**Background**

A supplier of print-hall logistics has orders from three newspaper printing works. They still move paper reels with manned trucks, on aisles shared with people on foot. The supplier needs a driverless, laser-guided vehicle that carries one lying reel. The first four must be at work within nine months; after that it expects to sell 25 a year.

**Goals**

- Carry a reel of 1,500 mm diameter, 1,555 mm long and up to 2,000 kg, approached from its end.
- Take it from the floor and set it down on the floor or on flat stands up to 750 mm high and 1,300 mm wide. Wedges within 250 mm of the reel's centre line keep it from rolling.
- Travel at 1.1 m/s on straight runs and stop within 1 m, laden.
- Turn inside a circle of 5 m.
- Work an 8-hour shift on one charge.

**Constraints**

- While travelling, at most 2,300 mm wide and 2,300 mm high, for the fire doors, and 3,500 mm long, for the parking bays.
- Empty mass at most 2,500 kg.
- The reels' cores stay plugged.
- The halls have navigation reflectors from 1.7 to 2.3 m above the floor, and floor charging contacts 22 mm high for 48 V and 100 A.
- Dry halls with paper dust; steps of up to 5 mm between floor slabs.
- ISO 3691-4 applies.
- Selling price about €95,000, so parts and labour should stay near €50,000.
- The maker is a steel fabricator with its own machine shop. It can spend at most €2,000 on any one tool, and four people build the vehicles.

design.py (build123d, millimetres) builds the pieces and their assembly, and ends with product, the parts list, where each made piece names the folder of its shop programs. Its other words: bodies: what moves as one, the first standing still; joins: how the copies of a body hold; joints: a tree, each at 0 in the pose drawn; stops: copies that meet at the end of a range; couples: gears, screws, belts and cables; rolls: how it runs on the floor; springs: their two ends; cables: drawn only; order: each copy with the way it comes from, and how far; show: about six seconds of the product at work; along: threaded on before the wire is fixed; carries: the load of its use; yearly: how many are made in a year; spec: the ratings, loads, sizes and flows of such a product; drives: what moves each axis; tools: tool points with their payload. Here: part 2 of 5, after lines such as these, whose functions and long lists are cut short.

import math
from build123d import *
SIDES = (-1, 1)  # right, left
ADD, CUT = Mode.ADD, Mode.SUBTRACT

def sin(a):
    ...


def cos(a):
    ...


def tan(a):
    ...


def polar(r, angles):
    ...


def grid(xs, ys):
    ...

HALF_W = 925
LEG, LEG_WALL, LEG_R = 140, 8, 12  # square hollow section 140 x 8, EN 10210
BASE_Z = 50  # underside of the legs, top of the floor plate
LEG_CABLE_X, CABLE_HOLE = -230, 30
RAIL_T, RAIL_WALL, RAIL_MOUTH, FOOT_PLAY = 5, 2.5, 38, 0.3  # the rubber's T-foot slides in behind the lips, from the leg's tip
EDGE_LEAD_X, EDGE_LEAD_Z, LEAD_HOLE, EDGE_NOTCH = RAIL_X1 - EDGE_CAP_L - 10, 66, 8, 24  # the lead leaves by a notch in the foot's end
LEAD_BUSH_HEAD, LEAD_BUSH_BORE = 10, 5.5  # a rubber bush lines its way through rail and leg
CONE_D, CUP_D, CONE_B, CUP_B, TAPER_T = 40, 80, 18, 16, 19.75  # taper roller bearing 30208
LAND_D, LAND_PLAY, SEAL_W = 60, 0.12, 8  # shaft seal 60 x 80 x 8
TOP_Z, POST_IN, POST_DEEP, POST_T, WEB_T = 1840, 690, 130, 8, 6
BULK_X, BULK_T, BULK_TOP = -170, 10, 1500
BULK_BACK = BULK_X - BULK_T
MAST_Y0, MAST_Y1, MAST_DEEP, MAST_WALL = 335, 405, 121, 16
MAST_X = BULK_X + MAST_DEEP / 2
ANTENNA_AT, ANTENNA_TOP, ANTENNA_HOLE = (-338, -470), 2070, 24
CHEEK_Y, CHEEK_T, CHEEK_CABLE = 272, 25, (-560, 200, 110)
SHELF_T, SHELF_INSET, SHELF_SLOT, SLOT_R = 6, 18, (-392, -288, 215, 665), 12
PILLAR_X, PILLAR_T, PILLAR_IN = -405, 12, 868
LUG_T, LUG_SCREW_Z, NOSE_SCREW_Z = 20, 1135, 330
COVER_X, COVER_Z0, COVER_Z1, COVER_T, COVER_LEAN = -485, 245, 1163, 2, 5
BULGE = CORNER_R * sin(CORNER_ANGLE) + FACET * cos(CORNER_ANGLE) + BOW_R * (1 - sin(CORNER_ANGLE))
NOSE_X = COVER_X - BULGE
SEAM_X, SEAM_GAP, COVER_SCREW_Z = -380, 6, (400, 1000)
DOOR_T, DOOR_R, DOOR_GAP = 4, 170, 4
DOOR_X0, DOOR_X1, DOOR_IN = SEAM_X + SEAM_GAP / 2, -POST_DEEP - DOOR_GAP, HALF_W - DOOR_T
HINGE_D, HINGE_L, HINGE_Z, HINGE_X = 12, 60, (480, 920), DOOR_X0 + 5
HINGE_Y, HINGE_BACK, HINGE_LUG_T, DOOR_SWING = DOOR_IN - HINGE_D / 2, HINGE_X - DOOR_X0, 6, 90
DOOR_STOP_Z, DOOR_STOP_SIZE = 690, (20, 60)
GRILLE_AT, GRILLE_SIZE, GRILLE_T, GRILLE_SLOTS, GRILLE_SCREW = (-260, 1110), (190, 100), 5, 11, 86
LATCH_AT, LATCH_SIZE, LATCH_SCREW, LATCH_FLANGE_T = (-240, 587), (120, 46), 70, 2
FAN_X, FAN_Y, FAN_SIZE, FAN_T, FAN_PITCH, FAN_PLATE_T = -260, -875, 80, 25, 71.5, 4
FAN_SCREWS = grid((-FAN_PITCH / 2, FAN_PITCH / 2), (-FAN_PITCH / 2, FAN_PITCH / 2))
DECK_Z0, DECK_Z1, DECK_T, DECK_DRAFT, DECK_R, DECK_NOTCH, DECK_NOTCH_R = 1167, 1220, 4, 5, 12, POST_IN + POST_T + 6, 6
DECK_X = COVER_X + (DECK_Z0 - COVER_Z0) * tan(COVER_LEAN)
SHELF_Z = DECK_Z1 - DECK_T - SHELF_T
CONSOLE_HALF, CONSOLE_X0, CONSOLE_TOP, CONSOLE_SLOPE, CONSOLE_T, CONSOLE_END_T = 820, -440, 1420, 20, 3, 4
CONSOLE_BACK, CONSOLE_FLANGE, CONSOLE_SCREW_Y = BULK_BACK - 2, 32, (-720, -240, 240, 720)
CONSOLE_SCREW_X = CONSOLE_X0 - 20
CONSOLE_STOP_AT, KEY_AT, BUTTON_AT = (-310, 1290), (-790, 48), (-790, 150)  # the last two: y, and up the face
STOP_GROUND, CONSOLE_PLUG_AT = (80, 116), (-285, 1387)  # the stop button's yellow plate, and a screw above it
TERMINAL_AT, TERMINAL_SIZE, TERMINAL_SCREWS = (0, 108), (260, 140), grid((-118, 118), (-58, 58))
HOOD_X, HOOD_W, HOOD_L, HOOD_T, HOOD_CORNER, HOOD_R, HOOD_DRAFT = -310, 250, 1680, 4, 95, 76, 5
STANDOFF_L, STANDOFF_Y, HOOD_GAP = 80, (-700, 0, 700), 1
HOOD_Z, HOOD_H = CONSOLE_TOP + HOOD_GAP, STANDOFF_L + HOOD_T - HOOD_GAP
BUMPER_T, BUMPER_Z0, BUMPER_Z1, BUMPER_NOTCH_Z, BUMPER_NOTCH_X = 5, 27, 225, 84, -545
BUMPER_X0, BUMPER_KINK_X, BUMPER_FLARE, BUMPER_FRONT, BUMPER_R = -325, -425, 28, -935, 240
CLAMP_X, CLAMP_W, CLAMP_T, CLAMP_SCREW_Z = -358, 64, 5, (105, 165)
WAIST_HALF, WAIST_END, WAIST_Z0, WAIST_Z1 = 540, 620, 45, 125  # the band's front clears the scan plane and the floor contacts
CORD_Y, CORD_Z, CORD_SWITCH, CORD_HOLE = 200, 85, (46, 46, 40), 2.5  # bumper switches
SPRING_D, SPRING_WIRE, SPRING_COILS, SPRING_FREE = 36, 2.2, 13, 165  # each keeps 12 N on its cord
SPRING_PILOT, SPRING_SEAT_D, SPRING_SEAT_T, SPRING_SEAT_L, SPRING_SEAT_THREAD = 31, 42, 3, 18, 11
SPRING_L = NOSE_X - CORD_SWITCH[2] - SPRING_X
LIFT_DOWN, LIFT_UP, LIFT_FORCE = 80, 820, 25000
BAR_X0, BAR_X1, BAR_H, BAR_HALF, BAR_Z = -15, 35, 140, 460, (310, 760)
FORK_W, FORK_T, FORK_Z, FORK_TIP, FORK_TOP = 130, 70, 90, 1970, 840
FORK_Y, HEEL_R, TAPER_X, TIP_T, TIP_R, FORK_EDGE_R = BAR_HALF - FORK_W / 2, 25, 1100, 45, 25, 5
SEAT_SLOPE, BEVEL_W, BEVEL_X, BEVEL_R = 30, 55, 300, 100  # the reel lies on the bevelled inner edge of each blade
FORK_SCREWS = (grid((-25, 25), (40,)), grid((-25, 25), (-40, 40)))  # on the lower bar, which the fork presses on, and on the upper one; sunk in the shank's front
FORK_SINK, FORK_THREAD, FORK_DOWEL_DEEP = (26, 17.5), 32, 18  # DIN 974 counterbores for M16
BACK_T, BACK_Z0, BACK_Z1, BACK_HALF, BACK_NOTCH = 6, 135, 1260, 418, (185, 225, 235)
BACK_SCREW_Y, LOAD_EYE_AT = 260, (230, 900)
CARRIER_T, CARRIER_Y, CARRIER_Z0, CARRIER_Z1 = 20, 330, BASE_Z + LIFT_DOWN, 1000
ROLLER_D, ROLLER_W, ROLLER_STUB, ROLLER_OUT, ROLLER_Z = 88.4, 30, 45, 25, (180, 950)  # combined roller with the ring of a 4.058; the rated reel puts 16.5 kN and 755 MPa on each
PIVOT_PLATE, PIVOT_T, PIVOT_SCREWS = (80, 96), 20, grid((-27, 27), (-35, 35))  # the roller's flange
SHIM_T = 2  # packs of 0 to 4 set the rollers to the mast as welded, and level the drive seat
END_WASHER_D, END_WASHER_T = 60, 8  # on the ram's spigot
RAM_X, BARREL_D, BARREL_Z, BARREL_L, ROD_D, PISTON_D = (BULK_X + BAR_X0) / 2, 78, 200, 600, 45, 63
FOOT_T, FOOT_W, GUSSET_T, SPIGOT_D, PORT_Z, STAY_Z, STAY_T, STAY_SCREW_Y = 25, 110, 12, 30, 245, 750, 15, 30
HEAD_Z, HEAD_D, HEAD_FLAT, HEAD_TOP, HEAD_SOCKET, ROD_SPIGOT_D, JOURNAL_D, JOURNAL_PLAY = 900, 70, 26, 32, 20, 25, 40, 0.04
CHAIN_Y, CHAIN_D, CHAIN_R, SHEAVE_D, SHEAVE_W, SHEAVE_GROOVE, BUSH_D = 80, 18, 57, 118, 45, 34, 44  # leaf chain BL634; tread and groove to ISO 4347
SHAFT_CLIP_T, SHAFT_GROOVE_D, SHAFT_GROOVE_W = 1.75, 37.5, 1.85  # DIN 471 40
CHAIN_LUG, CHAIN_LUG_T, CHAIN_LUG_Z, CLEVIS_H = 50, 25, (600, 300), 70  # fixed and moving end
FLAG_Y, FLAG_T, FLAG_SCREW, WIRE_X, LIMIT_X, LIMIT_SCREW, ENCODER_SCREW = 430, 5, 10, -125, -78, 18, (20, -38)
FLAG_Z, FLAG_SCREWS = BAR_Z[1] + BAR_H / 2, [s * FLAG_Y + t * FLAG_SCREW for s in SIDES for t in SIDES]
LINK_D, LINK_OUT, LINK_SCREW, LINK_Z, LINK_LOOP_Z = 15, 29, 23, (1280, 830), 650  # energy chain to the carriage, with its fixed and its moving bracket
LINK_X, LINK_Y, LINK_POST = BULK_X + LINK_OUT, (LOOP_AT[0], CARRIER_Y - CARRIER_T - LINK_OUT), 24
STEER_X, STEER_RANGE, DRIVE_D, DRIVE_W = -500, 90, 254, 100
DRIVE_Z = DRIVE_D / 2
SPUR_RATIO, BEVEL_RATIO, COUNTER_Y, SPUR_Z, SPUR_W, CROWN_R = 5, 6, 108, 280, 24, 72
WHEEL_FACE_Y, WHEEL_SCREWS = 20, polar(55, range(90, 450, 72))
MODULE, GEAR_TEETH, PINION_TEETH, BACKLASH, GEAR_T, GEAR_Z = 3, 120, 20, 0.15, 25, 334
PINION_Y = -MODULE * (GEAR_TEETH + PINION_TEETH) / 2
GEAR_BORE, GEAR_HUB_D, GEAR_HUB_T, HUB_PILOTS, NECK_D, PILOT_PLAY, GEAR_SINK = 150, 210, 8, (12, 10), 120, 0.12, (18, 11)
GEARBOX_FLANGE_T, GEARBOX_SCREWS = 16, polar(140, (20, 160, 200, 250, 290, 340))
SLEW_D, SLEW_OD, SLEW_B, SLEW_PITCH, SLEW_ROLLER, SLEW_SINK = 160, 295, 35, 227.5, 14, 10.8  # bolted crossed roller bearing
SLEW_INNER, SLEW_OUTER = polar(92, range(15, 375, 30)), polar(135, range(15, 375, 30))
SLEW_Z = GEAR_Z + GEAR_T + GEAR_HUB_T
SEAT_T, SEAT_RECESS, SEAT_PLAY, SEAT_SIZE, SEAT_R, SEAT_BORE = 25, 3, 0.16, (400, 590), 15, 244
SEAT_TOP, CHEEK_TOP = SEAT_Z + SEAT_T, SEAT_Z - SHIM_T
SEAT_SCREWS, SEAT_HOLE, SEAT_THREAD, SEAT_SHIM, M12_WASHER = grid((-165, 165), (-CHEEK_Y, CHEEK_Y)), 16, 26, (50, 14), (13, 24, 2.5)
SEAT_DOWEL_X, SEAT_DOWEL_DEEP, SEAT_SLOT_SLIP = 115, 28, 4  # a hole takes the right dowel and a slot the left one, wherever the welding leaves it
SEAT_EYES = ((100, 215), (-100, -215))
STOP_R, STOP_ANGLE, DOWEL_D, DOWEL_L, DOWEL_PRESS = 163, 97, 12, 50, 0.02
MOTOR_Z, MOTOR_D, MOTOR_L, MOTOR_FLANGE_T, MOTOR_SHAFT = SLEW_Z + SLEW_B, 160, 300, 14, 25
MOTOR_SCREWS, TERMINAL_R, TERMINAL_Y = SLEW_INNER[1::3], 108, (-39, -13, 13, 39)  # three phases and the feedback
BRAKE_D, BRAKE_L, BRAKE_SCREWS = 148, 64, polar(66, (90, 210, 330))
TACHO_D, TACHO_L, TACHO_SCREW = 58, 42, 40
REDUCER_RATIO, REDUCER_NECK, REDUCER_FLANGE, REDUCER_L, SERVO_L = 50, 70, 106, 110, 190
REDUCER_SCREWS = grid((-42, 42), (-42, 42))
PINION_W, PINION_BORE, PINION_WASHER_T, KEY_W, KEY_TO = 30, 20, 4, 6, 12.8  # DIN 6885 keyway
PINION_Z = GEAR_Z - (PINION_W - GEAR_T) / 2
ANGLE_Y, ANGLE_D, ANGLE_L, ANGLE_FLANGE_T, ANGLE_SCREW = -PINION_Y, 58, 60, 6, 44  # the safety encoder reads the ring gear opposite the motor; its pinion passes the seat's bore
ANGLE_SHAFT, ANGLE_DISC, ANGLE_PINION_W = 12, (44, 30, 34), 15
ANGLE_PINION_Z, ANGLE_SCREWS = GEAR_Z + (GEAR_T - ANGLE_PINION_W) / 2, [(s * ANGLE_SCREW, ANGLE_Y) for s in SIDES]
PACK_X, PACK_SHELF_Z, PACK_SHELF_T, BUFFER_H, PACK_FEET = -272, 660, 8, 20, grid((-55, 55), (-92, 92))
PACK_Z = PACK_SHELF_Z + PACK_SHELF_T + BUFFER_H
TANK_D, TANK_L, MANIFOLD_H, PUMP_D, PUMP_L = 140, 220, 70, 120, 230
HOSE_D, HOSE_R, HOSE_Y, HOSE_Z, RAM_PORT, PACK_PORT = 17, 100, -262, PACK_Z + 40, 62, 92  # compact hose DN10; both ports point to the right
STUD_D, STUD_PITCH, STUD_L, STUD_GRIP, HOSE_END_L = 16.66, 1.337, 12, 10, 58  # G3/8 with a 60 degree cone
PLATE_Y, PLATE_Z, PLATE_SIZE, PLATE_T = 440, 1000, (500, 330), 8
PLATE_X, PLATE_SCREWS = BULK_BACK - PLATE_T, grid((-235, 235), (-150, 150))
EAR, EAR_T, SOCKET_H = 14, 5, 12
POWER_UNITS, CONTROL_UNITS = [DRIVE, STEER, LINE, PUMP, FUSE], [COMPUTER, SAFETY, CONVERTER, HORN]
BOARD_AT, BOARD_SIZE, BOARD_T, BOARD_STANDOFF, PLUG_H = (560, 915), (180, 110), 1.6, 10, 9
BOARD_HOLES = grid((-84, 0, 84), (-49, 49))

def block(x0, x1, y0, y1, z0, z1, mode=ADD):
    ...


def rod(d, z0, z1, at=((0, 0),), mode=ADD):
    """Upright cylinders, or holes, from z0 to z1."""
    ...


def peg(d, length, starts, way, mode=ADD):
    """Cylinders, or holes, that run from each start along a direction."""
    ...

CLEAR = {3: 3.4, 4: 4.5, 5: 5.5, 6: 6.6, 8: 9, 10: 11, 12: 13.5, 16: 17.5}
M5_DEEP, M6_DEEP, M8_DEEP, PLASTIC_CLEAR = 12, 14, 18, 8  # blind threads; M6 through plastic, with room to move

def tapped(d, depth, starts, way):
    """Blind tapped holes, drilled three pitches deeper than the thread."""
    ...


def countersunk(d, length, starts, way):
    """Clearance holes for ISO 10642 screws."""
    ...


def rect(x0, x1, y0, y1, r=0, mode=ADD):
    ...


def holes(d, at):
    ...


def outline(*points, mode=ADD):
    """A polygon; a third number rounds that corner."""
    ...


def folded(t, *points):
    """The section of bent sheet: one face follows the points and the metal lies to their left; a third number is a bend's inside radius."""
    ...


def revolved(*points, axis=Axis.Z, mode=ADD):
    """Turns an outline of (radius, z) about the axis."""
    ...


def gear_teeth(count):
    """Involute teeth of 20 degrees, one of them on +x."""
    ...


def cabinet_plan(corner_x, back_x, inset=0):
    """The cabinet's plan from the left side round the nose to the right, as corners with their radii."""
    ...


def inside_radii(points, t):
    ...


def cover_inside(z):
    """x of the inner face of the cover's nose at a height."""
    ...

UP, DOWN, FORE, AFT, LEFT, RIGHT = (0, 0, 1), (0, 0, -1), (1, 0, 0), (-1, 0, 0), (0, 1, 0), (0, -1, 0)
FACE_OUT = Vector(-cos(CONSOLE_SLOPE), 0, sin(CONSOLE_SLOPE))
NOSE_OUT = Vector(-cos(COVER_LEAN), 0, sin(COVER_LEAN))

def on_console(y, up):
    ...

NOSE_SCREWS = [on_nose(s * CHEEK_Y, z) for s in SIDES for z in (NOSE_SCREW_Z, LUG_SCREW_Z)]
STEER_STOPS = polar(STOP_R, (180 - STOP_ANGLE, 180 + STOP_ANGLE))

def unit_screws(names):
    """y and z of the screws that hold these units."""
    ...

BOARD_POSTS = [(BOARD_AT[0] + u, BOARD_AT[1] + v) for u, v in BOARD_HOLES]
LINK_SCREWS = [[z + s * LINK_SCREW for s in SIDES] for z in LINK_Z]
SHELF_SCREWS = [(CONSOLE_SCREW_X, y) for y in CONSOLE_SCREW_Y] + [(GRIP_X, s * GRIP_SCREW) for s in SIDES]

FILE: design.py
def make_shelf():
    with BuildPart() as shelf:
        with BuildSketch():
            outline(*cabinet_plan(DECK_X, BULK_BACK, SHELF_INSET))
            rect(*SHELF_SLOT, SLOT_R, CUT)
            holes(6, SHELF_SCREWS)
        extrude(amount=SHELF_T)
    return shelf.part


def make_cover_lug():
    low, high, back = LUG_SCREW_Z - 20, COVER_Z1 - 6, DECK_X - BULGE + SHELF_INSET + 2
    with BuildPart() as lug:
        with BuildSketch():
            outline((cover_inside(low), low), (back + 20, low), (back + 50, SHELF_Z), (back, SHELF_Z), (back, high + 14), (cover_inside(high), high))
        extrude(amount=LUG_T)
        tapped(6, M6_DEEP, [(cover_inside(LUG_SCREW_Z), LUG_SCREW_Z, LUG_T / 2)], (cos(COVER_LEAN), -sin(COVER_LEAN), 0))
    return lug.part


def make_fan_plate():
    half, top = FAN_SIZE / 2 + 10, SHELF_Z - GRILLE_AT[1] - FAN_PLATE_T
    with BuildPart() as plate:
        with BuildSketch(Plane.YZ):
            folded(FAN_PLATE_T, (-half, 0), (top, 0, FAN_PLATE_T), (top, -30))
        extrude(amount=half, both=True)
        with BuildSketch():  # slots too narrow for a finger
            for y, long in ((-26, 50), (-13, 68), (0, 74), (13, 68), (26, 50)):
                with Locations((0, y)):
                    SlotOverall(long, 8)
        extrude(amount=FAN_PLATE_T, mode=CUT)
        rod(4, 0, FAN_PLATE_T, FAN_SCREWS, CUT)
    return plate.part


def make_pack_shelf():
    with BuildPart() as shelf:
        with BuildSketch():
            outline((BULK_BACK - PACK_X, -115), (BULK_BACK - PACK_X, 115), (-84, 115, 15), (-84, -115, 15))
            holes(TANK_D + 8, [(0, 0)])
            holes(8, PACK_FEET)
        extrude(amount=PACK_SHELF_T)
    return shelf.part


def electrics_plate(side):
    with BuildPart() as plate:
        with BuildSketch():
            RectangleRounded(*PLATE_SIZE, 6)
            holes(CLEAR[6], PLATE_SCREWS)
            holes(5, [(y - side * PLATE_Y, z - PLATE_Z) for y, z in unit_screws(CONTROL_UNITS if side > 0 else POWER_UNITS)])
            if side > 0:
                holes(3, [(y - PLATE_Y, z - PLATE_Z) for y, z in BOARD_POSTS])
        extrude(amount=PLATE_T)
    return plate.part


def make_power_plate():
    return electrics_plate(-1)


def make_control_plate():
    return electrics_plate(1)


def make_io_board():
    with BuildPart() as board:
        with BuildSketch():
            Rectangle(*BOARD_SIZE)
            holes(3.2, BOARD_HOLES)
        extrude(amount=BOARD_T)
    return board.part


# Covers and console
def make_front_cover():
    leaning = Plane((COVER_X, 0, COVER_Z0), x_dir=-NOSE_OUT, z_dir=(sin(COVER_LEAN), 0, cos(COVER_LEAN)))
    with BuildPart() as cover:
        with BuildSketch(leaning.offset(-60)):
            folded(COVER_T, *inside_radii(cabinet_plan(0, 150), COVER_T))
        extrude(amount=COVER_Z1)
        block(2 * NOSE_X, SEAM_X - SEAM_GAP / 2, -2 * HALF_W, 2 * HALF_W, COVER_Z0, COVER_Z1, Mode.INTERSECT)
        peg(CLEAR[6], COVER_T, NOSE_SCREWS, -NOSE_OUT, CUT)
        for s in SIDES:
            peg(CLEAR[5], COVER_T, [(PILLAR_X + PILLAR_T / 2, s * HALF_W, z) for z in COVER_SCREW_Z], (0, -s, 0), CUT)
    return cover.part


def make_door():
    with BuildPart() as door:
        with BuildSketch():
            outline((DOOR_X0, COVER_Z0), (DOOR_X1, COVER_Z0, DOOR_R), (DOOR_X1, COVER_Z1, 3), (DOOR_X0, COVER_Z1, 3))
            with Locations(GRILLE_AT):
                RectangleRounded(GRILLE_SIZE[0] - 36, GRILLE_SIZE[1] - 24, 5, mode=CUT)
                holes(4, [(s * GRILLE_SCREW, 0) for s in SIDES])
            with Locations(LATCH_AT):
                RectangleRounded(*LATCH_SIZE, 5, mode=CUT)
                holes(4, [(s * LATCH_SCREW, 0) for s in SIDES])
        extrude(amount=DOOR_T)
    return door.part


def make_hinge_lug():
    """It reaches from the pillar to the hinge, and stops the open door's edge."""
    with BuildPart() as lug:
        block(PILLAR_X + PILLAR_T, HINGE_X + HINGE_D / 2, -HINGE_L / 2, -2, 0, HINGE_LUG_T)
    return lug.part


def make_door_stop():
    w, h = DOOR_STOP_SIZE
    with BuildPart() as stop:
        with BuildSketch():
            outline((0, -h / 2), (0, h / 2), (-w, h / 2, 6), (-w, -h / 2, 6))
        extrude(amount=POST_T - DOOR_T)
    return stop.part


def make_grille():
    with BuildPart() as grille:
        with BuildSketch():
            RectangleRounded(*GRILLE_SIZE, 5)
            with GridLocations(14, 0, GRILLE_SLOTS, 1):
                SlotOverall(GRILLE_SIZE[1] - 20, 7, rotation=90, mode=CUT)
        extrude(amount=GRILLE_T)
        chamfer(grille.faces().sort_by(Axis.Z)[-1].outer_wire().edges(), 1.5)
        countersunk(4, GRILLE_T, [(s * GRILLE_SCREW, 0, GRILLE_T) for s in SIDES], DOWN)
    return grille.part


def deck_form(wall):
    """The deck as a solid, less a wall; it runs on into the posts."""
    high = DECK_Z1 - DECK_Z0 - wall
    with BuildPart() as form:
        for z in (0, high):
            with BuildSketch(Plane.XY.offset(z)):
                outline(*cabinet_plan(DECK_X, -POST_DEEP / 2, wall + z * tan(DECK_DRAFT)))
        loft(ruled=True)
        fillet(form.edges().group_by(Axis.Z)[-1].sort_by(Axis.X)[:-1], DECK_R - wall)
    return form.part


def make_deck():
    with BuildPart() as deck:
        add(deck_form(0))
        add(deck_form(DECK_T), mode=CUT)
        with BuildSketch():
            rect(DOOR_X1, 0, -2 * HALF_W, 2 * HALF_W)
            rect(CONSOLE_BACK, 0, -DECK_NOTCH, DECK_NOTCH, DECK_NOTCH_R)
            rect(*SHELF_SLOT, SLOT_R)
            with Locations(*[(CONSOLE_SCREW_X, y) for y in CONSOLE_SCREW_Y]):
                Circle(PLASTIC_CLEAR / 2)
        extrude(amount=DECK_Z1 - DECK_Z0, mode=CUT)
    return deck.part


def hood_form(wall):
    high = HOOD_H - wall
    with BuildPart() as form:
        with BuildSketch():
            RectangleRounded(HOOD_W - 2 * wall, HOOD_L - 2 * wall, HOOD_CORNER - wall)
        extrude(amount=high, taper=HOOD_DRAFT)
        fillet(form.edges().group_by(Axis.Z)[-1], HOOD_R - wall)
    return form.part


def make_hood():
    with BuildPart() as hood:
        add(hood_form(0))
        add(hood_form(HOOD_T), mode=CUT)
        rod(PLASTIC_CLEAR, 0, HOOD_H, [(0, y) for y in STANDOFF_Y], CUT)
        rod(ANTENNA_HOLE, 0, HOOD_H, [(ANTENNA_AT[0] - HOOD_X, ANTENNA_AT[1])], CUT)
    return hood.part


CONSOLE_HEAD_X = CONSOLE_X0 + (CONSOLE_TOP - DECK_Z1 - CONSOLE_T) * tan(CONSOLE_SLOPE)


def make_console():
    foot = DECK_Z1 + CONSOLE_T
    with BuildPart() as console:
        with BuildSketch(Plane.XZ):
            folded(CONSOLE_T, (CONSOLE_BACK, CONSOLE_TOP), (CONSOLE_HEAD_X, CONSOLE_TOP, CONSOLE_T), (CONSOLE_X0, foot, CONSOLE_T), (CONSOLE_X0 - CONSOLE_FLANGE, foot))
        extrude(amount=CONSOLE_HALF - CONSOLE_END_T, both=True)
        rod(CLEAR[6], DECK_Z1, foot, [(CONSOLE_SCREW_X, y) for y in CONSOLE_SCREW_Y], CUT)
        rod(CLEAR[6], CONSOLE_TOP - CONSOLE_T, CONSOLE_TOP, [(HOOD_X, y) for y in STANDOFF_Y], CUT)
        rod(12.5, CONSOLE_TOP - CONSOLE_T, CONSOLE_TOP, [ANTENNA_AT], CUT)
        peg(22.5, CONSOLE_T, [on_console(*KEY_AT), on_console(*BUTTON_AT)], -FACE_OUT, CUT)  # IEC 60947-5-1 mounting holes
        with BuildSketch(Plane(on_console(*TERMINAL_AT), x_dir=RIGHT, z_dir=FACE_OUT)):
            RectangleRounded(TERMINAL_SIZE[0] - 44, TERMINAL_SIZE[1] - 28, 4)
            with Locations(*TERMINAL_SCREWS):
                Circle(CLEAR[4] / 2)
        extrude(amount=-CONSOLE_T, mode=CUT)
    return console.part


def make_console_end():
    with BuildPart() as plate:
        with BuildSketch():
            outline((CONSOLE_X0 - CONSOLE_T * tan(CONSOLE_SLOPE), DECK_Z1), (CONSOLE_BACK, DECK_Z1), (CONSOLE_BACK, CONSOLE_TOP), (CONSOLE_HEAD_X, CONSOLE_TOP, 2 * CONSOLE_T))
            holes(22.5, [CONSOLE_STOP_AT])  # IEC 60947-5-1 mounting hole
            holes(8, [CONSOLE_PLUG_AT])
        extrude(amount=CONSOLE_END_T)
    return plate.part


def make_bumper():
    """A band that two springs hold out against the switches' cords; the side rails pass under its two ends."""
    wide = HALF_W + BUMPER_T + (BUMPER_KINK_X - BUMPER_FRONT) * tan(BUMPER_FLARE)
    left = [(BUMPER_X0, HALF_W + BUMPER_T), (BUMPER_KINK_X, HALF_W + BUMPER_T, 60), (BUMPER_FRONT, wide, BUMPER_R)]
    with BuildPart() as band:
        with BuildSketch(Plane.XY.offset(BUMPER_Z0)):
            folded(BUMPER_T, *left, *[(p[0], -p[1], *p[2:]) for p in left[::-1]])
        extrude(amount=BUMPER_Z1 - BUMPER_Z0)
        for s in SIDES:
            flare = Plane((BUMPER_KINK_X, s * (HALF_W + BUMPER_T), 0), x_dir=(cos(BUMPER_FLARE), -s * sin(BUMPER_FLARE), 0), z_dir=UP)
            with BuildSketch(flare):
                rect((BUMPER_NOTCH_X - BUMPER_KINK_X) / cos(BUMPER_FLARE), LEG, -LEG, LEG)
            extrude(amount=BUMPER_NOTCH_Z, mode=CUT)
            peg(CLEAR[6], BUMPER_T, [(CLAMP_X, s * HALF_W, z) for z in CLAMP_SCREW_Z], (0, s, 0), CUT)
        with BuildSketch(Plane.YZ.offset(BUMPER_FRONT)):  # the waist
            for edge, waist in ((BUMPER_Z0, WAIST_Z0), (BUMPER_Z1, WAIST_Z1)):
                outline((-WAIST_END, edge), (-WAIST_HALF, waist, 30), (WAIST_HALF, waist, 30), (WAIST_END, edge))
        extrude(amount=BUMPER_T, mode=CUT)
        peg(PLASTIC_CLEAR, BUMPER_T, [(BUMPER_FRONT, s * CORD_Y, CORD_Z) for s in SIDES], FORE, CUT)
    return band.part


def make_spring_seat():
    """It centres the spring on the band; the cord's crimped stop lies in the bore, under the screw."""
    r, pilot = SPRING_SEAT_D / 2, SPRING_PILOT / 2
    with BuildPart() as seat:
        revolved((0, 0), (r, 0), (r, SPRING_SEAT_T), (pilot, SPRING_SEAT_T), (pilot, SPRING_SEAT_L - 1), (pilot - 1, SPRING_SEAT_L), (0, SPRING_SEAT_L))
        tapped(6, SPRING_SEAT_THREAD, [(0, 0, 0)], UP)
        rod(CORD_HOLE, 0, SPRING_SEAT_L, mode=CUT)
    return seat.part


def make_bumper_spring():
    with BuildPart() as spring:
        rod(SPRING_D, 0, SPRING_L)
        rod(SPRING_D - 2 * SPRING_WIRE, 0, SPRING_L, mode=CUT)
    return spring.part


def make_bumper_clamp():
    with BuildPart() as clamp:
        with BuildSketch():
            rect(-CLAMP_W / 2, CLAMP_W / 2, BUMPER_NOTCH_Z, BUMPER_Z1, 4)
            holes(CLEAR[6], [(0, z) for z in CLAMP_SCREW_Z])
        extrude(amount=CLAMP_T)
    return clamp.part


# Carriage and lift
def make_fork(side):
    """Forged in one piece, and drawn as the left one. The back of its shank lies on x = 0 and the underside of its heel on z = 0."""
    tip, top, half, start = FORK_TIP - BAR_X1, FORK_TOP - FORK_Z, FORK_W / 2, BEVEL_X - BAR_X1
    bevel = Plane((0, BEVEL_W - half, FORK_T), x_dir=FORE, z_dir=(0, -cos(SEAT_SLOPE), -sin(SEAT_SLOPE)))
    screws = [(FORK_T, y, bar + z - FORK_Z) for bar, spots in zip(BAR_Z, FORK_SCREWS) for y, z in spots]
    with BuildPart() as fork:
        with BuildSketch(Plane.XZ):
            outline((0, 0, FORK_T + 10), (TAPER_X, 0, 1000), (tip, FORK_T - TIP_T, 8), (tip, FORK_T, 8), (FORK_T, FORK_T, HEEL_R), (FORK_T, top, 8), (0, top, 8))
        extrude(amount=half, both=True)
        fillet([edge for face in fork.faces().filter_by(Plane.XZ) for edge in face.edges()], FORK_EDGE_R)
        with BuildSketch():
            rect(tip - TIP_R, tip + TIP_R, -FORK_W, FORK_W)
            rect(0, tip + 1, -half - 1, half + 1, TIP_R, CUT)
        extrude(amount=FORK_T, mode=CUT)
        with BuildSketch(bevel):  # the reel's seat, which runs out before the heel
            outline((start - BEVEL_R, BEVEL_W), (start, 0, BEVEL_R), (tip + 1, 0), (tip + 1, BEVEL_W))
        extrude(amount=FORK_W, both=True, mode=CUT)
        peg(CLEAR[16], FORK_T, screws, AFT, CUT)
        peg(*FORK_SINK, screws, AFT, CUT)
        peg(DOWEL_D + DOWEL_PRESS, FORK_DOWEL_DEEP + 4, [(0, 0, BAR_Z[1] - FORK_Z)], FORE, CUT)
        if side < 0:
            mirror(about=Plane.XZ, mode=Mode.REPLACE)
    return fork.part


BAR_SCREWS = [[(s * FORK_Y + y, z) for s in SIDES for y, z in spots] for spots in FORK_SCREWS]


def carriage_bar(screws, dowels):
    thick = BAR_X1 - BAR_X0
    with BuildPart() as bar:
        block(-BAR_HALF, BAR_HALF, -BAR_H / 2, BAR_H / 2, 0, thick)
        tapped(16, FORK_THREAD, [(y, z, thick) for y, z in screws], DOWN)
        tapped(8, M8_DEEP, [(s * BACK_SCREW_Y, 0, thick) for s in SIDES], DOWN)
        if dowels:
            rod(DOWEL_D - DOWEL_PRESS, 0, thick, [(s * FORK_Y, 0) for s in SIDES], CUT)
            tapped(6, M6_DEEP, [(y, BAR_H / 2, thick / 2) for y in FLAG_SCREWS], RIGHT)
    return bar.part


def make_upper_bar():
    return carriage_bar(BAR_SCREWS[1], True)


def make_lower_bar():
    return carriage_bar(BAR_SCREWS[0], False)


def make_roller_carrier():
    back = MAST_X - 45
    with BuildPart() as plate:
        with BuildSketch():
            outline((back, CARRIER_Z0, 10), (BAR_X0, CARRIER_Z0, 10), (BAR_X0, CARRIER_Z1, 10), (back, CARRIER_Z1, 10))
            with Locations(*[(MAST_X, z) for z in ROLLER_Z]):
                Circle(ROLLER_STUB / 2, mode=CUT)
                holes(CLEAR[12], PIVOT_SCREWS)
        extrude(amount=CARRIER_T)
        tapped(5, M5_DEEP, [(LINK_X, z, CARRIER_T) for z in LINK_SCREWS[1]], DOWN)
    return plate.part


def make_end_washer():
    with BuildPart() as washer:
        with BuildSketch():
            Circle(END_WASHER_D / 2)
            holes(CLEAR[12], [(0, 0)])
        extrude(amount=END_WASHER_T)
    return washer.part


def make_back_plate():
    narrow, step = BAR_HALF - FORK_W - 3, FORK_TOP + 6
    low, high, notch_z = BACK_NOTCH
    right = [(high, notch_z, 10), (low, BACK_Z0), (narrow, BACK_Z0), (narrow, step), (BACK_HALF, step, 10), (BACK_HALF, BACK_Z1, 10)]
    with BuildPart() as plate:
        with BuildSketch():
            outline(*right, *[(-p[0], *p[1:]) for p in right[::-1]])
            holes(CLEAR[8], grid((-BACK_SCREW_Y, BACK_SCREW_Y), BAR_Z))
            holes(18, [LOAD_EYE_AT])  # M18 x 1
        extrude(amount=BACK_T)
    return plate.part


def make_switch_flag():
    with BuildPart() as flag:
        with BuildSketch():
            rect(WIRE_X - 10, BAR_X1 - 2, -18, 18, 4)
            holes(CLEAR[6], [((BAR_X0 + BAR_X1) / 2, s * FLAG_SCREW) for s in SIDES])
            holes(5, [(WIRE_X, 0)])
        extrude(amount=FLAG_T)
    return flag.part


def make_chain_lug():
    back, half = BULK_X - RAM_X + CHAIN_R, CHAIN_LUG / 2
    with BuildPart() as lug:
        with BuildSketch():
            outline((back, -half), (half, -half, 15), (half, half, 15), (back, half))
            holes(CLEAR[16], [(0, 0)])
        extrude(amount=CHAIN_LUG_T)
    return lug.part


def make_ram_foot():
    with BuildPart() as foot:
        with BuildSketch():
            outline((BULK_X - RAM_X, -FOOT_W / 2), (46, -FOOT_W / 2, 10), (46, FOOT_W / 2, 10), (BULK_X - RAM_X, FOOT_W / 2))
            holes(SPIGOT_D + 0.5, [(0, 0)])
        extrude(amount=FOOT_T)
    return foot.part


def make_ram_gusset():
    with BuildPart() as gusset:
        with BuildSketch():
            outline((BULK_X, BASE_Z), (RAM_X + 70, BASE_Z), (RAM_X + 38, BARREL_Z - FOOT_T), (BULK_X, BARREL_Z - FOOT_T))
        extrude(amount=GUSSET_T)
    return gusset.part


def make_ram_stay():
    back = BULK_X - RAM_X
    with BuildPart() as stay:
        with BuildSketch():
            outline((back, -52), (52, -52, 40), (52, 52, 40), (back, 52))
            holes(BARREL_D + 0.5, [(0, 0)])
        extrude(amount=STAY_T)
        tapped(8, M8_DEEP, [(back, s * STAY_SCREW_Y, STAY_T / 2) for s in SIDES], FORE)
    return stay.part


HEAD_SHOULDER = CHAIN_Y - SHEAVE_W / 2 - 0.3
CLIP_AT = CHAIN_Y + SHEAVE_W / 2 + 0.3
HEAD_END = CLIP_AT + 8


def make_crosshead():
    """Its axis is z; the ram's rod comes from -y."""
    r, journal = HEAD_D / 2, (JOURNAL_D - JOURNAL_PLAY) / 2
    half = [(r, HEAD_SHOULDER - 1), (r - 1, HEAD_SHOULDER), (journal, HEAD_SHOULDER), (journal, CLIP_AT), (SHAFT_GROOVE_D / 2, CLIP_AT), (SHAFT_GROOVE_D / 2, CLIP_AT + SHAFT_GROOVE_W),
            (journal, CLIP_AT + SHAFT_GROOVE_W), (journal, HEAD_END - 1), (journal - 1, HEAD_END), (0, HEAD_END)]
    with BuildPart() as head:
        revolved(*half, *[(x, -z) for x, z in half[::-1]])
        block(-r, r, -r, -HEAD_FLAT, -HEAD_END, HEAD_END, CUT)
        block(-r, r, HEAD_TOP, r, -HEAD_END, HEAD_END, CUT)
        peg(ROD_SPIGOT_D, HEAD_SOCKET, [(0, -HEAD_FLAT, 0)], LEFT, CUT)
        peg(CLEAR[10], HEAD_D, [(0, -r, 0)], LEFT, CUT)
    return head.part


def make_sheave():
    r, tread, bore, half, groove = SHEAVE_D / 2, CHAIN_R - CHAIN_D / 2, BUSH_D / 2, SHEAVE_W / 2, SHEAVE_GROOVE / 2
    side = [(tread, groove), (r, groove), (r, half - 1), (r - 1, half), (bore + 1, half), (bore, half - 1)]
    with BuildPart() as sheave:
        revolved(*side, *[(x, -z) for x, z in side[::-1]])
    return sheave.part


# Steering
def make_drive_seat():
    with BuildPart() as seat:
        with BuildSketch():
            RectangleRounded(*SEAT_SIZE, SEAT_R)
            holes(SEAT_BORE, [(0, 0)])
            holes(REDUCER_NECK, [(0, PINION_Y), (0, ANGLE_Y)])
            holes(10, SLEW_OUTER)
            holes(8, [(x, y + PINION_Y) for x, y in REDUCER_SCREWS])
            holes(SEAT_HOLE, SEAT_SCREWS)
            holes(12, SEAT_EYES)
            holes(DOWEL_D + DOWEL_PRESS, [(SEAT_DOWEL_X, -CHEEK_Y)])
            with Locations((SEAT_DOWEL_X, SEAT_SIZE[1] / 2)):
                SlotCenterToCenter(SEAT_SIZE[1] - 2 * (CHEEK_Y - SEAT_SLOT_SLIP), DOWEL_D + DOWEL_PRESS, rotation=90, mode=CUT)
            holes(DOWEL_D - DOWEL_PRESS, STEER_STOPS)
            holes(12, [(-STOP_R, 0)])  # M12 x 1
        extrude(amount=SEAT_T)
        rod(SLEW_OD + SEAT_PLAY, 0, SEAT_RECESS, mode=CUT)
        tapped(6, M6_DEEP, [(x, y, SEAT_T) for x, y in ANGLE_SCREWS], DOWN)
    return seat.part

def make_ring_gear():
    with BuildPart() as gear:
        with BuildSketch():
            gear_teeth(GEAR_TEETH)
            holes(GEAR_BORE, [(0, 0)])
            holes(CLEAR[10], SLEW_INNER)
            holes(12, GEARBOX_SCREWS)
            holes(DOWEL_D - DOWEL_PRESS, [(-STOP_R, 0)])
        extrude(amount=GEAR_T)
        rod(GEAR_SINK[0], 0, GEAR_SINK[1], SLEW_INNER, CUT)
    return gear.part


def make_gear_hub():
    low, high, bore = (GEAR_BORE - PILOT_PLAY) / 2, (SLEW_D - PILOT_PLAY) / 2, NECK_D / 2
    under, top = -HUB_PILOTS[0], GEAR_HUB_T + HUB_PILOTS[1]
    with BuildPart() as hub:
        revolved((bore, under + 1), (bore + 1, under), (low - 1, under), (low, under + 1), (low, 0), (GEAR_HUB_D / 2, 0), (GEAR_HUB_D / 2, GEAR_HUB_T), (high, GEAR_HUB_T), (high, top - 1), (high - 1, top), (bore, top))
        rod(CLEAR[10], 0, GEAR_HUB_T, SLEW_INNER, CUT)
    return hub.part


def make_pinion():
    with BuildPart() as pinion:
        with BuildSketch():
            gear_teeth(PINION_TEETH)
            holes(PINION_BORE, [(0, 0)])
            rect(0, KEY_TO, -KEY_W / 2, KEY_W / 2, mode=CUT)
        extrude(amount=PINION_W)
    return pinion.part


def make_pinion_washer():
    with BuildPart() as washer:
        with BuildSketch():
            Circle(16)
            holes(CLEAR[6], [(0, 0)])
        extrude(amount=PINION_WASHER_T)
    return washer.part


# Standard parts
CAP_HEAD = {3: 5.5, 4: 7, 5: 8.5, 6: 10, 8: 13, 10: 16, 12: 18, 16: 24}
HEX_KEY = {3: 2.5, 4: 3, 5: 4, 6: 5, 8: 6, 10: 8, 12: 10, 16: 14}
BUTTON_HEAD = {4: 7.6, 5: 9.5, 6: 10.5, 8: 14}


def hexagon(flats, z0, z1, mode=ADD):
    with BuildSketch(Plane.XY.offset(z0)) as section:
        RegularPolygon(flats / 2, 6, major_radius=False)
    extrude(section.sketch, z1 - z0, mode=mode)


def slab(w, h, r, z0, z1, middle=(0, 0), mode=ADD):
    with BuildSketch(Plane.XY.offset(z0)) as section:
        with Locations(middle):
            RectangleRounded(w, h, r)
    extrude(section.sketch, z1 - z0, mode=mode)


def socket(d, points, way=UP):
    """A plug socket with its keyway; the cable's plug sits on its mouth."""
    peg(d, SOCKET_H, points, way)
    with Locations(*[Plane(p, z_dir=way).location * Pos(d / 2, 0, SOCKET_H) for p in points]):
        Box(3, 2, SOCKET_H, mode=CUT)


def make_cap_screw(d, length):  # ISO 4762
    with BuildPart() as screw:
        rod(CAP_HEAD[d], 0, d)
        chamfer(screw.edges().sort_by(Axis.Z)[-1], 0.1 * d)
        rod(d, -length, 0)
        hexagon(HEX_KEY[d], 0.45 * d, d, CUT)
    return screw.part


def make_button_screw(d, length):  # ISO 7380
    r, high = BUTTON_HEAD[d] / 2, 0.55 * d
    with BuildPart() as screw:
        revolved((0, -length), (d / 2, -length), (d / 2, 0), (r, 0), (0.72 * r, high, 0.4 * d), (0, high))
        hexagon(0.6 * d, 0.2 * d, high, CUT)
    return screw.part


def make_flat_screw(d, length):  # ISO 10642
    with BuildPart() as screw:
        revolved((0, -length), (d / 2, -length), (d / 2, -0.62 * d), (1.12 * d, 0), (0, 0))
        hexagon(0.62 * d, -0.4 * d, 0, CUT)
    return screw.part


def make_nut(d, flats, high):
    with BuildPart() as nut:
        hexagon(flats, 0, high)
        rod(d, 0, high, mode=CUT)
    return nut.part


def make_lock_nut():  # ISO 10511 M4
    with BuildPart() as nut:
        hexagon(7, 0, 3.2)
        rod(6.6, 3.2, 5)
        rod(4, 0, 5, mode=CUT)
    return nut.part


def make_ring(bore, outside, length):  # washers and bushes
    with BuildPart() as ring:
        rod(outside, 0, length)
        rod(bore, 0, length, mode=CUT)
    return ring.part


def make_threaded_rod(d, length):  # DIN 976
    with BuildPart() as stud:
        rod(d, -length, 0)
    return stud.part


def make_dowel():  # ISO 2338 and ISO 8734
    with BuildPart() as pin:
        rod(DOWEL_D, 0, DOWEL_L)
        chamfer(pin.edges().filter_by(GeomType.CIRCLE), 1.2)
    return pin.part


def make_standoff(d, flats, length, stud):
    with BuildPart() as post:
        hexagon(flats, 0, length)
        rod(d, -stud, 0)
        rod(d, length - 2.5 * d, length, mode=CUT)
    return post.part


def make_grommet(t):
    """Its flange lies on z = 0; the tapered lip snaps in behind the wall."""
    r = CABLE_HOLE / 2
    with BuildPart() as grommet:
        revolved((r - 3, 2), (r + 3, 2), (r + 3, 0), (r, 0), (r, -t), (r + 1.2, -t), (r - 1, -t - 3), (r - 3, -t - 3))
    return grommet.part


def make_lead_bush():
    """Its head stands on z = 0 and fills the rail's hole, under the contact edge's foot."""
    with BuildPart() as bush:
        rod(LEAD_BUSH_HEAD, 0, RAIL_T)
        rod(LEAD_HOLE, -LEG_WALL, 0)
        rod(LEAD_BUSH_BORE, -LEG_WALL, RAIL_T, mode=CUT)
    return bush.part


def make_gland():
    with BuildPart() as gland:
        rod(16, -8, 0)
        hexagon(19, 0, 4)
        rod(21, 4, 25)
        fillet(gland.edges().sort_by(Axis.Z)[-1], 3)
        rod(8, -8, 25, mode=CUT)
    return gland.part


def make_eye_bolt():  # DIN 580 M12
    with BuildPart() as bolt:
        revolved((0, -20.5), (6, -20.5), (6, 0), (15, 0), (15, 4.5), (3.5, 10), (0, 10))
        with Locations(Pos(0, 0, 26.5) * Rot(90, 0, 0)):
            Torus(21, 6)
    return bolt.part


def make_seat_shim():
    size, slot = SEAT_SHIM
    with BuildPart() as shim:
        with BuildSketch():
            RectangleRounded(size, size, 4)
            with Locations((0, size / 2)):
                SlotCenterToCenter(size, slot, rotation=90, mode=CUT)
        extrude(amount=SHIM_T)
    return shim.part


def make_circlip(inner, outer, t):  # DIN 471 and DIN 472, as it sits in its groove
    with BuildPart() as clip:
        with BuildSketch():
            Circle(outer / 2)
            Circle(inner / 2, mode=CUT)
            rect(-3, 3, -outer, 0, mode=CUT)
            holes(2, polar((inner + outer) / 4, (255, 285)))
        extrude(amount=t)
    return clip.part


def make_wheel_seal():
    lip, r = (LAND_D - LAND_PLAY) / 2, CUP_D / 2
    with BuildPart() as seal:
        revolved((r, 0.8), (r - 0.7, 0), (lip + 1.8, 0), (lip, 5.8), (lip + 2, 7.6), (lip + 3, 7), (lip + 2.4, 2.2), (r - 2.8, 2.2), (r - 2.8, SEAL_W), (r, SEAL_W))
    return seal.part


CUP_TRACK, CONE_TRACK = (32.4, 36.3), (24.2, 26.4)


def make_bearing_cup():
    with BuildPart() as cup:
        revolved((CUP_TRACK[0], 0), (CUP_D / 2, 0, 1.5), (CUP_D / 2, CUP_B), (CUP_TRACK[1], CUP_B))
    return cup.part


def make_bearing_cone():
    front = TAPER_T - CONE_B
    with BuildPart() as cone:
        revolved((CONE_D / 2, front), (CONE_TRACK[0] + 1, front), (CONE_TRACK[0] + 1, 4), (CONE_TRACK[0], 4), (CONE_TRACK[1], 16.3), (29.7, 16.3), (29.7, TAPER_T), (CONE_D / 2, TAPER_T, 1.5))
        revolved((CONE_TRACK[0], 4.2), (CUP_TRACK[0] + 0.6, 2.6), (CUP_TRACK[1] - 0.4, 14.6), (CONE_TRACK[1] - 0.2, 16.3))  # the row of rollers
    return cone.part


def make_tyre(d, width, bore):
    with BuildPart() as tyre:
        revolved((bore / 2, -width / 2), (d / 2, -width / 2, 6), (d / 2, width / 2, 6), (bore / 2, width / 2))
    return tyre.part


# Drive unit. The gearbox stands about the steering axis, with the floor on z = 0.
SPUR_R = COUNTER_Y / (1 + SPUR_RATIO)
COUPLING_Z, NECK_TOP = GEAR_Z, SLEW_Z + 5


def make_gearbox_case():
    under, inner, outer = GEAR_Z - GEARBOX_FLANGE_T, DRIVE_W / 2 + 8, COUNTER_Y + 57
    with BuildPart() as case:
        rod(310, under, GEAR_Z)
        rod(NECK_D - PILOT_PLAY, GEAR_Z, NECK_TOP)
        rod(2 * SPUR_R * SPUR_RATIO + 16, SPUR_Z - 12, under, [(0, COUNTER_Y)])
        rod(100, SPUR_Z - 12, under)
        slab(120, outer - inner, 20, DRIVE_Z, SPUR_Z, (0, (inner + outer) / 2))
        peg(2 * CROWN_R + 30, outer - inner, [(0, inner, DRIVE_Z)], LEFT)
        peg(2 * CROWN_R, 20, [(0, inner, DRIVE_Z)], RIGHT)
        rod(2 * SPUR_R * SPUR_RATIO + 4, SPUR_Z - 3, SPUR_Z + SPUR_W + 3, [(0, COUNTER_Y)], CUT)  # the oil bath
        peg(2 * CROWN_R + 8, 60, [(0, COUNTER_Y - 34, DRIVE_Z)], LEFT, CUT)
        rod(2 * SPUR_R + 0.1, SPUR_Z - 0.1, NECK_TOP, mode=CUT)
        rod(72.1, COUPLING_Z + 7.95, COUPLING_Z + 25.05, mode=CUT)
        rod(30.1, DRIVE_Z, under - 3.9, [(0, COUNTER_Y)], CUT)
        peg(50.1, 150.1, [(0, 0, DRIVE_Z)], LEFT, CUT)
        rod(CLEAR[12], under, GEAR_Z, GEARBOX_SCREWS, CUT)
    return case.part


def make_gearbox_input():
    with BuildPart() as pinion:
        rod(2 * SPUR_R - 0.4, SPUR_Z, SPUR_Z + SPUR_W + 3)
        rod(2 * SPUR_R, SPUR_Z + SPUR_W + 3, NECK_TOP)
        rod(72, COUPLING_Z + 8, COUPLING_Z + 25)  # its bearing
        rod(MOTOR_SHAFT + 0.02, COUPLING_Z - 2, NECK_TOP, mode=CUT)
        block(0, 15.8, -4, 4, COUPLING_Z - 2, NECK_TOP, CUT)
    return pinion.part


def make_gearbox_countershaft():
    """Spur wheel and bevel pinion, drawn to their pitch surfaces."""
    wheel, top = SPUR_R * SPUR_RATIO - 0.2, GEAR_Z - GEARBOX_FLANGE_T - 4
    with BuildPart() as shaft:
        revolved((0, DRIVE_Z + 52), (52 / BEVEL_RATIO - 0.2, DRIVE_Z + 52), (CROWN_R / BEVEL_RATIO - 0.2, DRIVE_Z + CROWN_R), (15, DRIVE_Z + CROWN_R + 8),
                 (15, SPUR_Z), (wheel, SPUR_Z), (wheel, SPUR_Z + SPUR_W), (15, SPUR_Z + SPUR_W), (15, top), (0, top))
    return shaft.part


def make_gearbox_output():
    """Wheel flange, shaft and crown wheel, along z."""
    face = WHEEL_FACE_Y
    with BuildPart() as shaft:
        revolved((0, face - 10), (35, face - 10), (35, face), (70, face), (70, face + 17.8), (25, face + 17.8), (25, COUNTER_Y - 28), (CROWN_R, COUNTER_Y - 28), (CROWN_R, COUNTER_Y - CROWN_R / BEVEL_RATIO - 0.2),
                 (52, COUNTER_Y - 52 / BEVEL_RATIO - 0.2), (52, COUNTER_Y - 16), (25, COUNTER_Y - 16), (25, 150), (0, 150))
        rod(12, face, face + 17.8, WHEEL_SCREWS, CUT)
    return shaft.part


def make_drive_wheel_centre():
    half, rim, face = DRIVE_W / 2, 102, WHEEL_FACE_Y
    with BuildPart() as centre:
        revolved((35.03, face - 12), (rim - 10, face - 12, 6), (rim - 10, -half), (rim, -half), (rim, half), (rim - 10, half), (rim - 10, face, 6), (35.03, face))
        rod(CLEAR[12], face - 12, face, WHEEL_SCREWS, CUT)
    return centre.part


def make_slew_outer():
    r, h, mid = SLEW_PITCH / 2 + 0.25, SLEW_ROLLER * sin(45), SLEW_B / 2
    with BuildPart() as ring:
        revolved((r, 0), (SLEW_OD / 2, 0), (SLEW_OD / 2, SLEW_B), (r, SLEW_B), (r, mid + h), (r + h, mid), (r, mid - h))
        chamfer(ring.edges().filter_by(GeomType.CIRCLE).group_by(SortBy.RADIUS)[-1], 1)
        rod(CLEAR[10], 0, SLEW_B, SLEW_OUTER, CUT)
        rod(17.5, 0, SLEW_SINK, SLEW_OUTER, CUT)
    return ring.part


def make_slew_inner():
    """The row of crossed rollers is the ridge on this ring."""
    r, h, mid = SLEW_PITCH / 2 - 0.25, SLEW_ROLLER * sin(45) + 0.4, SLEW_B / 2
    with BuildPart() as ring:
        revolved((SLEW_D / 2, 0), (r, 0), (r, mid - h), (r + h, mid), (r, mid + h), (r, SLEW_B), (SLEW_D / 2, SLEW_B))
        rod(10, 0, SLEW_B, SLEW_INNER, CUT)
    return ring.part


def make_motor_stator():
    shield = MOTOR_L - 50
    with BuildPart() as motor:
        rod(SLEW_D - PILOT_PLAY, -8, 0)
        rod(212, 0, MOTOR_FLANGE_T)
        rod(MOTOR_D, 0, shield)
        rod(MOTOR_D + 6, shield, MOTOR_L)
        with Locations((0, 0, shield + 22)), PolarLocations(MOTOR_D / 2 + 3, 24):
            Box(12, 9, 28, mode=CUT)  # cooling slots
        slab(56, 104, 8, shield - 50, shield, (-TERMINAL_R + 8, 0))
        socket(14, [(-TERMINAL_R, y, shield) for y in TERMINAL_Y])
        rod(102, 30, shield - 10, mode=CUT)
        rod(MOTOR_SHAFT + 0.1, -8, MOTOR_L, mode=CUT)
        rod(CLEAR[10], 0, MOTOR_FLANGE_T, MOTOR_SCREWS, CUT)
        rod(6, MOTOR_L - 14, MOTOR_L, BRAKE_SCREWS, CUT)
    return motor.part


def make_motor_rotor():
    """With its keys for the gearbox and the brake, and a flat for the encoder."""
    low = COUPLING_Z - MOTOR_Z
    with BuildPart() as rotor:
        rod(MOTOR_SHAFT, low, MOTOR_L + 36)
        rod(101, 40, MOTOR_L - 70)
        rod(40, 30.1, MOTOR_L - 60.1)
        rod(12, MOTOR_L, MOTOR_L + BRAKE_L + 25)
        block(5, 7, -6, 6, MOTOR_L + BRAKE_L, MOTOR_L + BRAKE_L + 25, CUT)
        block(0, 15.5, -3.99, 3.99, low + 3, low + 35)
        block(0, 15.5, -3.99, 3.99, MOTOR_L + 10, MOTOR_L + 34)
    return rotor.part


def make_brake_body():
    with BuildPart() as brake:
        rod(BRAKE_D, 0, BRAKE_L)
        chamfer(brake.edges().sort_by(Axis.Z)[-1], 1.5)
        rod(121, 8.95, 19.05, mode=CUT)
        rod(43, 0, BRAKE_L, mode=CUT)
        rod(CLEAR[6], 0, BRAKE_L, BRAKE_SCREWS, CUT)
        rod(4, BRAKE_L - 10, BRAKE_L, [(s * TACHO_SCREW, 0) for s in SIDES], CUT)
        socket(12, [(0, -52, BRAKE_L)])
    return brake.part


def make_brake_disc():
    with BuildPart() as disc:
        rod(119, 9, 19)
        rod(42, 9, 34)
        rod(MOTOR_SHAFT + 0.02, 9, 34, mode=CUT)
        block(0, 15.8, -4, 4, 9, 34, CUT)
    return disc.part


def make_speed_encoder():
    with BuildPart() as encoder:
        rod(TACHO_D, 0, TACHO_L)
        slab(2 * TACHO_SCREW + 12, 14, 3, 0, 2)
        rod(24.1, 0, 30.1, mode=CUT)
        rod(44.1, 25.95, 30.1, mode=CUT)
        rod(CLEAR[4], 0, 2, [(s * TACHO_SCREW, 0) for s in SIDES], CUT)
        socket(12, [(0, 0, TACHO_L)])
    return encoder.part


def make_encoder_hub():
    with BuildPart() as hub:
        rod(24, 1, 30)
        rod(44, 26, 30)  # code disc
        with BuildSketch():
            Circle(6.01)
            rect(5.01, 7, -6, 6, mode=CUT)
        extrude(amount=26, mode=CUT)
    return hub.part


# The steering gearmotor has its flange on z = 0
def make_reducer_case():
    with BuildPart() as case:
        rod(REDUCER_NECK - PILOT_PLAY, SLEW_Z - SEAT_TOP, 0)
        slab(REDUCER_FLANGE, REDUCER_FLANGE, 8, 0, 10)
        rod(90, 10, REDUCER_L)
        rod(72, 19.9, REDUCER_L, mode=CUT)
        rod(28.1, SLEW_Z - SEAT_TOP, 20, mode=CUT)
        rod(CLEAR[8], 0, 10, REDUCER_SCREWS, CUT)
    return case.part


def make_reducer_output():
    shoulder = PINION_Z + PINION_W - SEAT_TOP
    end = shoulder - PINION_W + 1
    with BuildPart() as shaft:
        rod(PINION_BORE - 0.02, end, shoulder)
        rod(28, shoulder, 20)
        rod(70, 20, 70)  # planet carrier
        block(0, KEY_TO - 0.3, 0.01 - KEY_W / 2, KEY_W / 2 - 0.01, end + 2, shoulder - 2)
        rod(6, end, end + 18, mode=CUT)
    return shaft.part


def make_servo_stator():
    top = REDUCER_L + SERVO_L
    with BuildPart() as motor:
        rod(95, REDUCER_L, top - 30)
        rod(60, top - 30, top)  # absolute encoder
        slab(34, 30, 5, top - 70, top - 30, (-55, 0))
        rod(56, REDUCER_L + 9.9, top - 44.9, mode=CUT)
        rod(14.1, REDUCER_L, top - 20, mode=CUT)
        socket(18, [(-58, 0, top - 30)])
        socket(12, [(0, 0, top)])
    return motor.part


def make_servo_rotor():
    top = REDUCER_L + SERVO_L
    with BuildPart() as rotor:
        rod(14, 70.5, top - 21)
        rod(55, REDUCER_L + 10, top - 45)
    return rotor.part


# The steering's safety encoder has its flange on z = 0
def make_angle_encoder():
    disc, low, high = ANGLE_DISC
    nose = ANGLE_PINION_Z + ANGLE_PINION_W + 2 - SEAT_TOP
    with BuildPart() as encoder:
        rod(REDUCER_NECK - PILOT_PLAY, -SEAT_T, 0)
        chamfer(encoder.edges().sort_by(Axis.Z)[0], 1)
        rod(3 * ANGLE_SHAFT, nose, -SEAT_T)  # it holds the shaft's bearings
        slab(2 * ANGLE_SCREW + 16, REDUCER_NECK + 6, 8, 0, ANGLE_FLANGE_T)
        rod(ANGLE_D, ANGLE_FLANGE_T, ANGLE_L)
        socket(12, [(0, 0, ANGLE_L)])
        rod(ANGLE_SHAFT + 0.1, nose, low, mode=CUT)
        rod(disc + 0.1, low - 0.05, high + 0.05, mode=CUT)
        rod(CLEAR[6], 0, ANGLE_FLANGE_T, [(x, 0) for x, _ in ANGLE_SCREWS], CUT)
    return encoder.part


def make_angle_pinion():
    """Measuring pinion, shaft and code disc, pinned together."""
    under = ANGLE_PINION_Z - SEAT_TOP
    with BuildPart() as pinion:
        with BuildSketch(Plane.XY.offset(under)):
            gear_teeth(PINION_TEETH)
        extrude(amount=ANGLE_PINION_W)
        rod(ANGLE_SHAFT, under, ANGLE_DISC[1])
        rod(*ANGLE_DISC)
    return pinion.part


# Lift
PISTON_L, PISTON_LOW, ROD_SPIGOT = 50, 65, 18


def make_barrel():
    with BuildPart() as barrel:
        rod(BARREL_D, 0, BARREL_L)
        chamfer(barrel.edges().sort_by(Axis.Z)[-1], 2)
        rod(SPIGOT_D, 3 - FOOT_T, 0)
        peg(26, RAM_PORT - STUD_L, [(0, 0, PORT_Z - BARREL_Z)], RIGHT)  # port with the hose-burst valve
        peg(STUD_D, RAM_PORT, [(0, 0, PORT_Z - BARREL_Z)], RIGHT)
        rod(PISTON_D, PISTON_LOW, PISTON_LOW + PISTON_L + (LIFT_DOWN + LIFT_UP) / 2, mode=CUT)
        rod(ROD_D + 0.1, PISTON_LOW, BARREL_L, mode=CUT)
        rod(20, PORT_Z - BARREL_Z - 5, PISTON_LOW, mode=CUT)
        peg(9, RAM_PORT, [(0, 0, PORT_Z - BARREL_Z)], RIGHT, CUT)
        rod(12, 3 - FOOT_T, 6, mode=CUT)
    return barrel.part


def make_piston_rod():
    low, shoulder = PISTON_LOW + LIFT_DOWN / 2, HEAD_Z - HEAD_FLAT - BARREL_Z
    with BuildPart() as ram:
        rod(PISTON_D - 0.1, low, low + PISTON_L)
        rod(ROD_D, low, shoulder)
        rod(ROD_SPIGOT_D - 0.05, shoulder, shoulder + ROD_SPIGOT)
        rod(10, shoulder - 8, shoulder + ROD_SPIGOT, mode=CUT)
    return ram.part


def make_hose_end():
    """Swivel nut and crimped ferrule; the stud's tip seats on z = 0."""
    with BuildPart() as end:
        hexagon(22, -STUD_GRIP, 19 - STUD_GRIP)
        revolved((0, 0), (9, 0), (9, 14), (11.5, 14), (11.5, HOSE_END_L - STUD_GRIP), (0, HOSE_END_L - STUD_GRIP))
        rod(STUD_D, -STUD_GRIP, 0, mode=CUT)
        rod(8, 0, HOSE_END_L, mode=CUT)
    return end.part


def make_chain_anchor():
    top = CHAIN_LUG_T + CLEVIS_H
    with BuildPart() as anchor:
        rod(16, -24, top - 45)
        slab(24, 28, 2, top - 45, top)
        for y in (-8, 0, 8):
            block(-12, 12, y - 2.4, y + 2.4, top - 26, top, CUT)
        peg(8, 31, [(0, -15.5, top - 12)], LEFT)
    return anchor.part


def make_roller_pivot():
    """Flanged pivot with a pilot, and the small roller that bears on the channel's web."""
    web, face = MAST_Y1 - MAST_WALL - CARRIER_Y, SHIM_T + PIVOT_T
    with BuildPart() as pivot:
        rod(ROLLER_STUB - 0.08, 4 - CARRIER_T, SHIM_T)
        chamfer(pivot.edges().sort_by(Axis.Z)[0], 1)
        slab(*PIVOT_PLATE, 4, SHIM_T, face)
        rod(66, face, ROLLER_OUT - 0.1)
        rod(60, face, ROLLER_OUT + ROLLER_W)
        rod(66, ROLLER_OUT + ROLLER_W - 2.9, ROLLER_OUT + ROLLER_W)
        peg(34, 20, [(-10, 0, web - 17.2)], FORE)
        rod(12, SHIM_T, face, PIVOT_SCREWS, CUT)
    return pivot.part


def make_roller_shim():
    with BuildPart() as shim:
        slab(*PIVOT_PLATE, 4, 0, SHIM_T)
        rod(ROLLER_STUB + 1, 0, SHIM_T, mode=CUT)
        rod(CLEAR[12], 0, SHIM_T, PIVOT_SCREWS, CUT)
    return shim.part


def make_link_bracket():
    """It ends the energy chain and grips the lead."""
    with BuildPart() as bracket:
        slab(LINK_POST, 2 * LINK_SCREW + 16, 3, 0, EAR_T)
        slab(LINK_POST, LINK_POST, 3, EAR_T, LINK_OUT + 10)
        peg(6, LINK_POST, [(0, -LINK_POST / 2, LINK_OUT)], LEFT, CUT)
        rod(CLEAR[5], 0, EAR_T, [(0, s * LINK_SCREW) for s in SIDES], CUT)
    return bracket.part


def make_roller_ring():
    end = ROLLER_OUT + ROLLER_W
    with BuildPart() as ring:
        revolved((30.03, ROLLER_OUT), (ROLLER_D / 2, ROLLER_OUT, 3), (ROLLER_D / 2, end, 3), (33.2, end), (33.2, end - 3), (30.03, end - 3))
    return ring.part


def make_manifold():
    """Gear pump flange with relief, check and lowering valves."""
    with BuildPart() as manifold:
        slab(140, 214, 10, 0, 10)
        slab(130, 130, 6, 10, MANIFOLD_H)
        peg(26, PACK_PORT - STUD_L, [(0, 0, HOSE_Z - PACK_Z)], RIGHT)  # pressure port
        peg(STUD_D, PACK_PORT, [(0, 0, HOSE_Z - PACK_Z)], RIGHT)
        peg(36, 50, [(0, 65, 40)], LEFT)  # valve coil
        socket(12, [(0, 98, 54)])
        rod(CLEAR[8], 0, 10, PACK_FEET, CUT)
    return manifold.part


def make_oil_tank():
    with BuildPart() as tank:
        revolved((0, -TANK_L), (TANK_D / 2, -TANK_L, 20), (TANK_D / 2, 0), (TANK_D / 2 - 3, 0), (TANK_D / 2 - 3, 3 - TANK_L, 17), (0, 3 - TANK_L))
    return tank.part


def make_gear_pump():
    with BuildPart() as pump:
        slab(68, 72, 14, -80, 0)
        rod(14, -160, -80)
        rod(60, -195, -160)  # suction filter
    return pump.part


def make_pump_motor():
    top = MANIFOLD_H + PUMP_L
    with BuildPart() as motor:
        rod(PUMP_D, MANIFOLD_H, top)
        fillet(motor.edges().sort_by(Axis.Z)[-1], 6)
        socket(16, [(0, s * 28, top) for s in SIDES])
    return motor.part


def make_buffer():
    with BuildPart() as buffer:
        rod(30, 0, BUFFER_H)
        rod(8, -20, 0)
        rod(8, BUFFER_H - 9, BUFFER_H, mode=CUT)
    return buffer.part
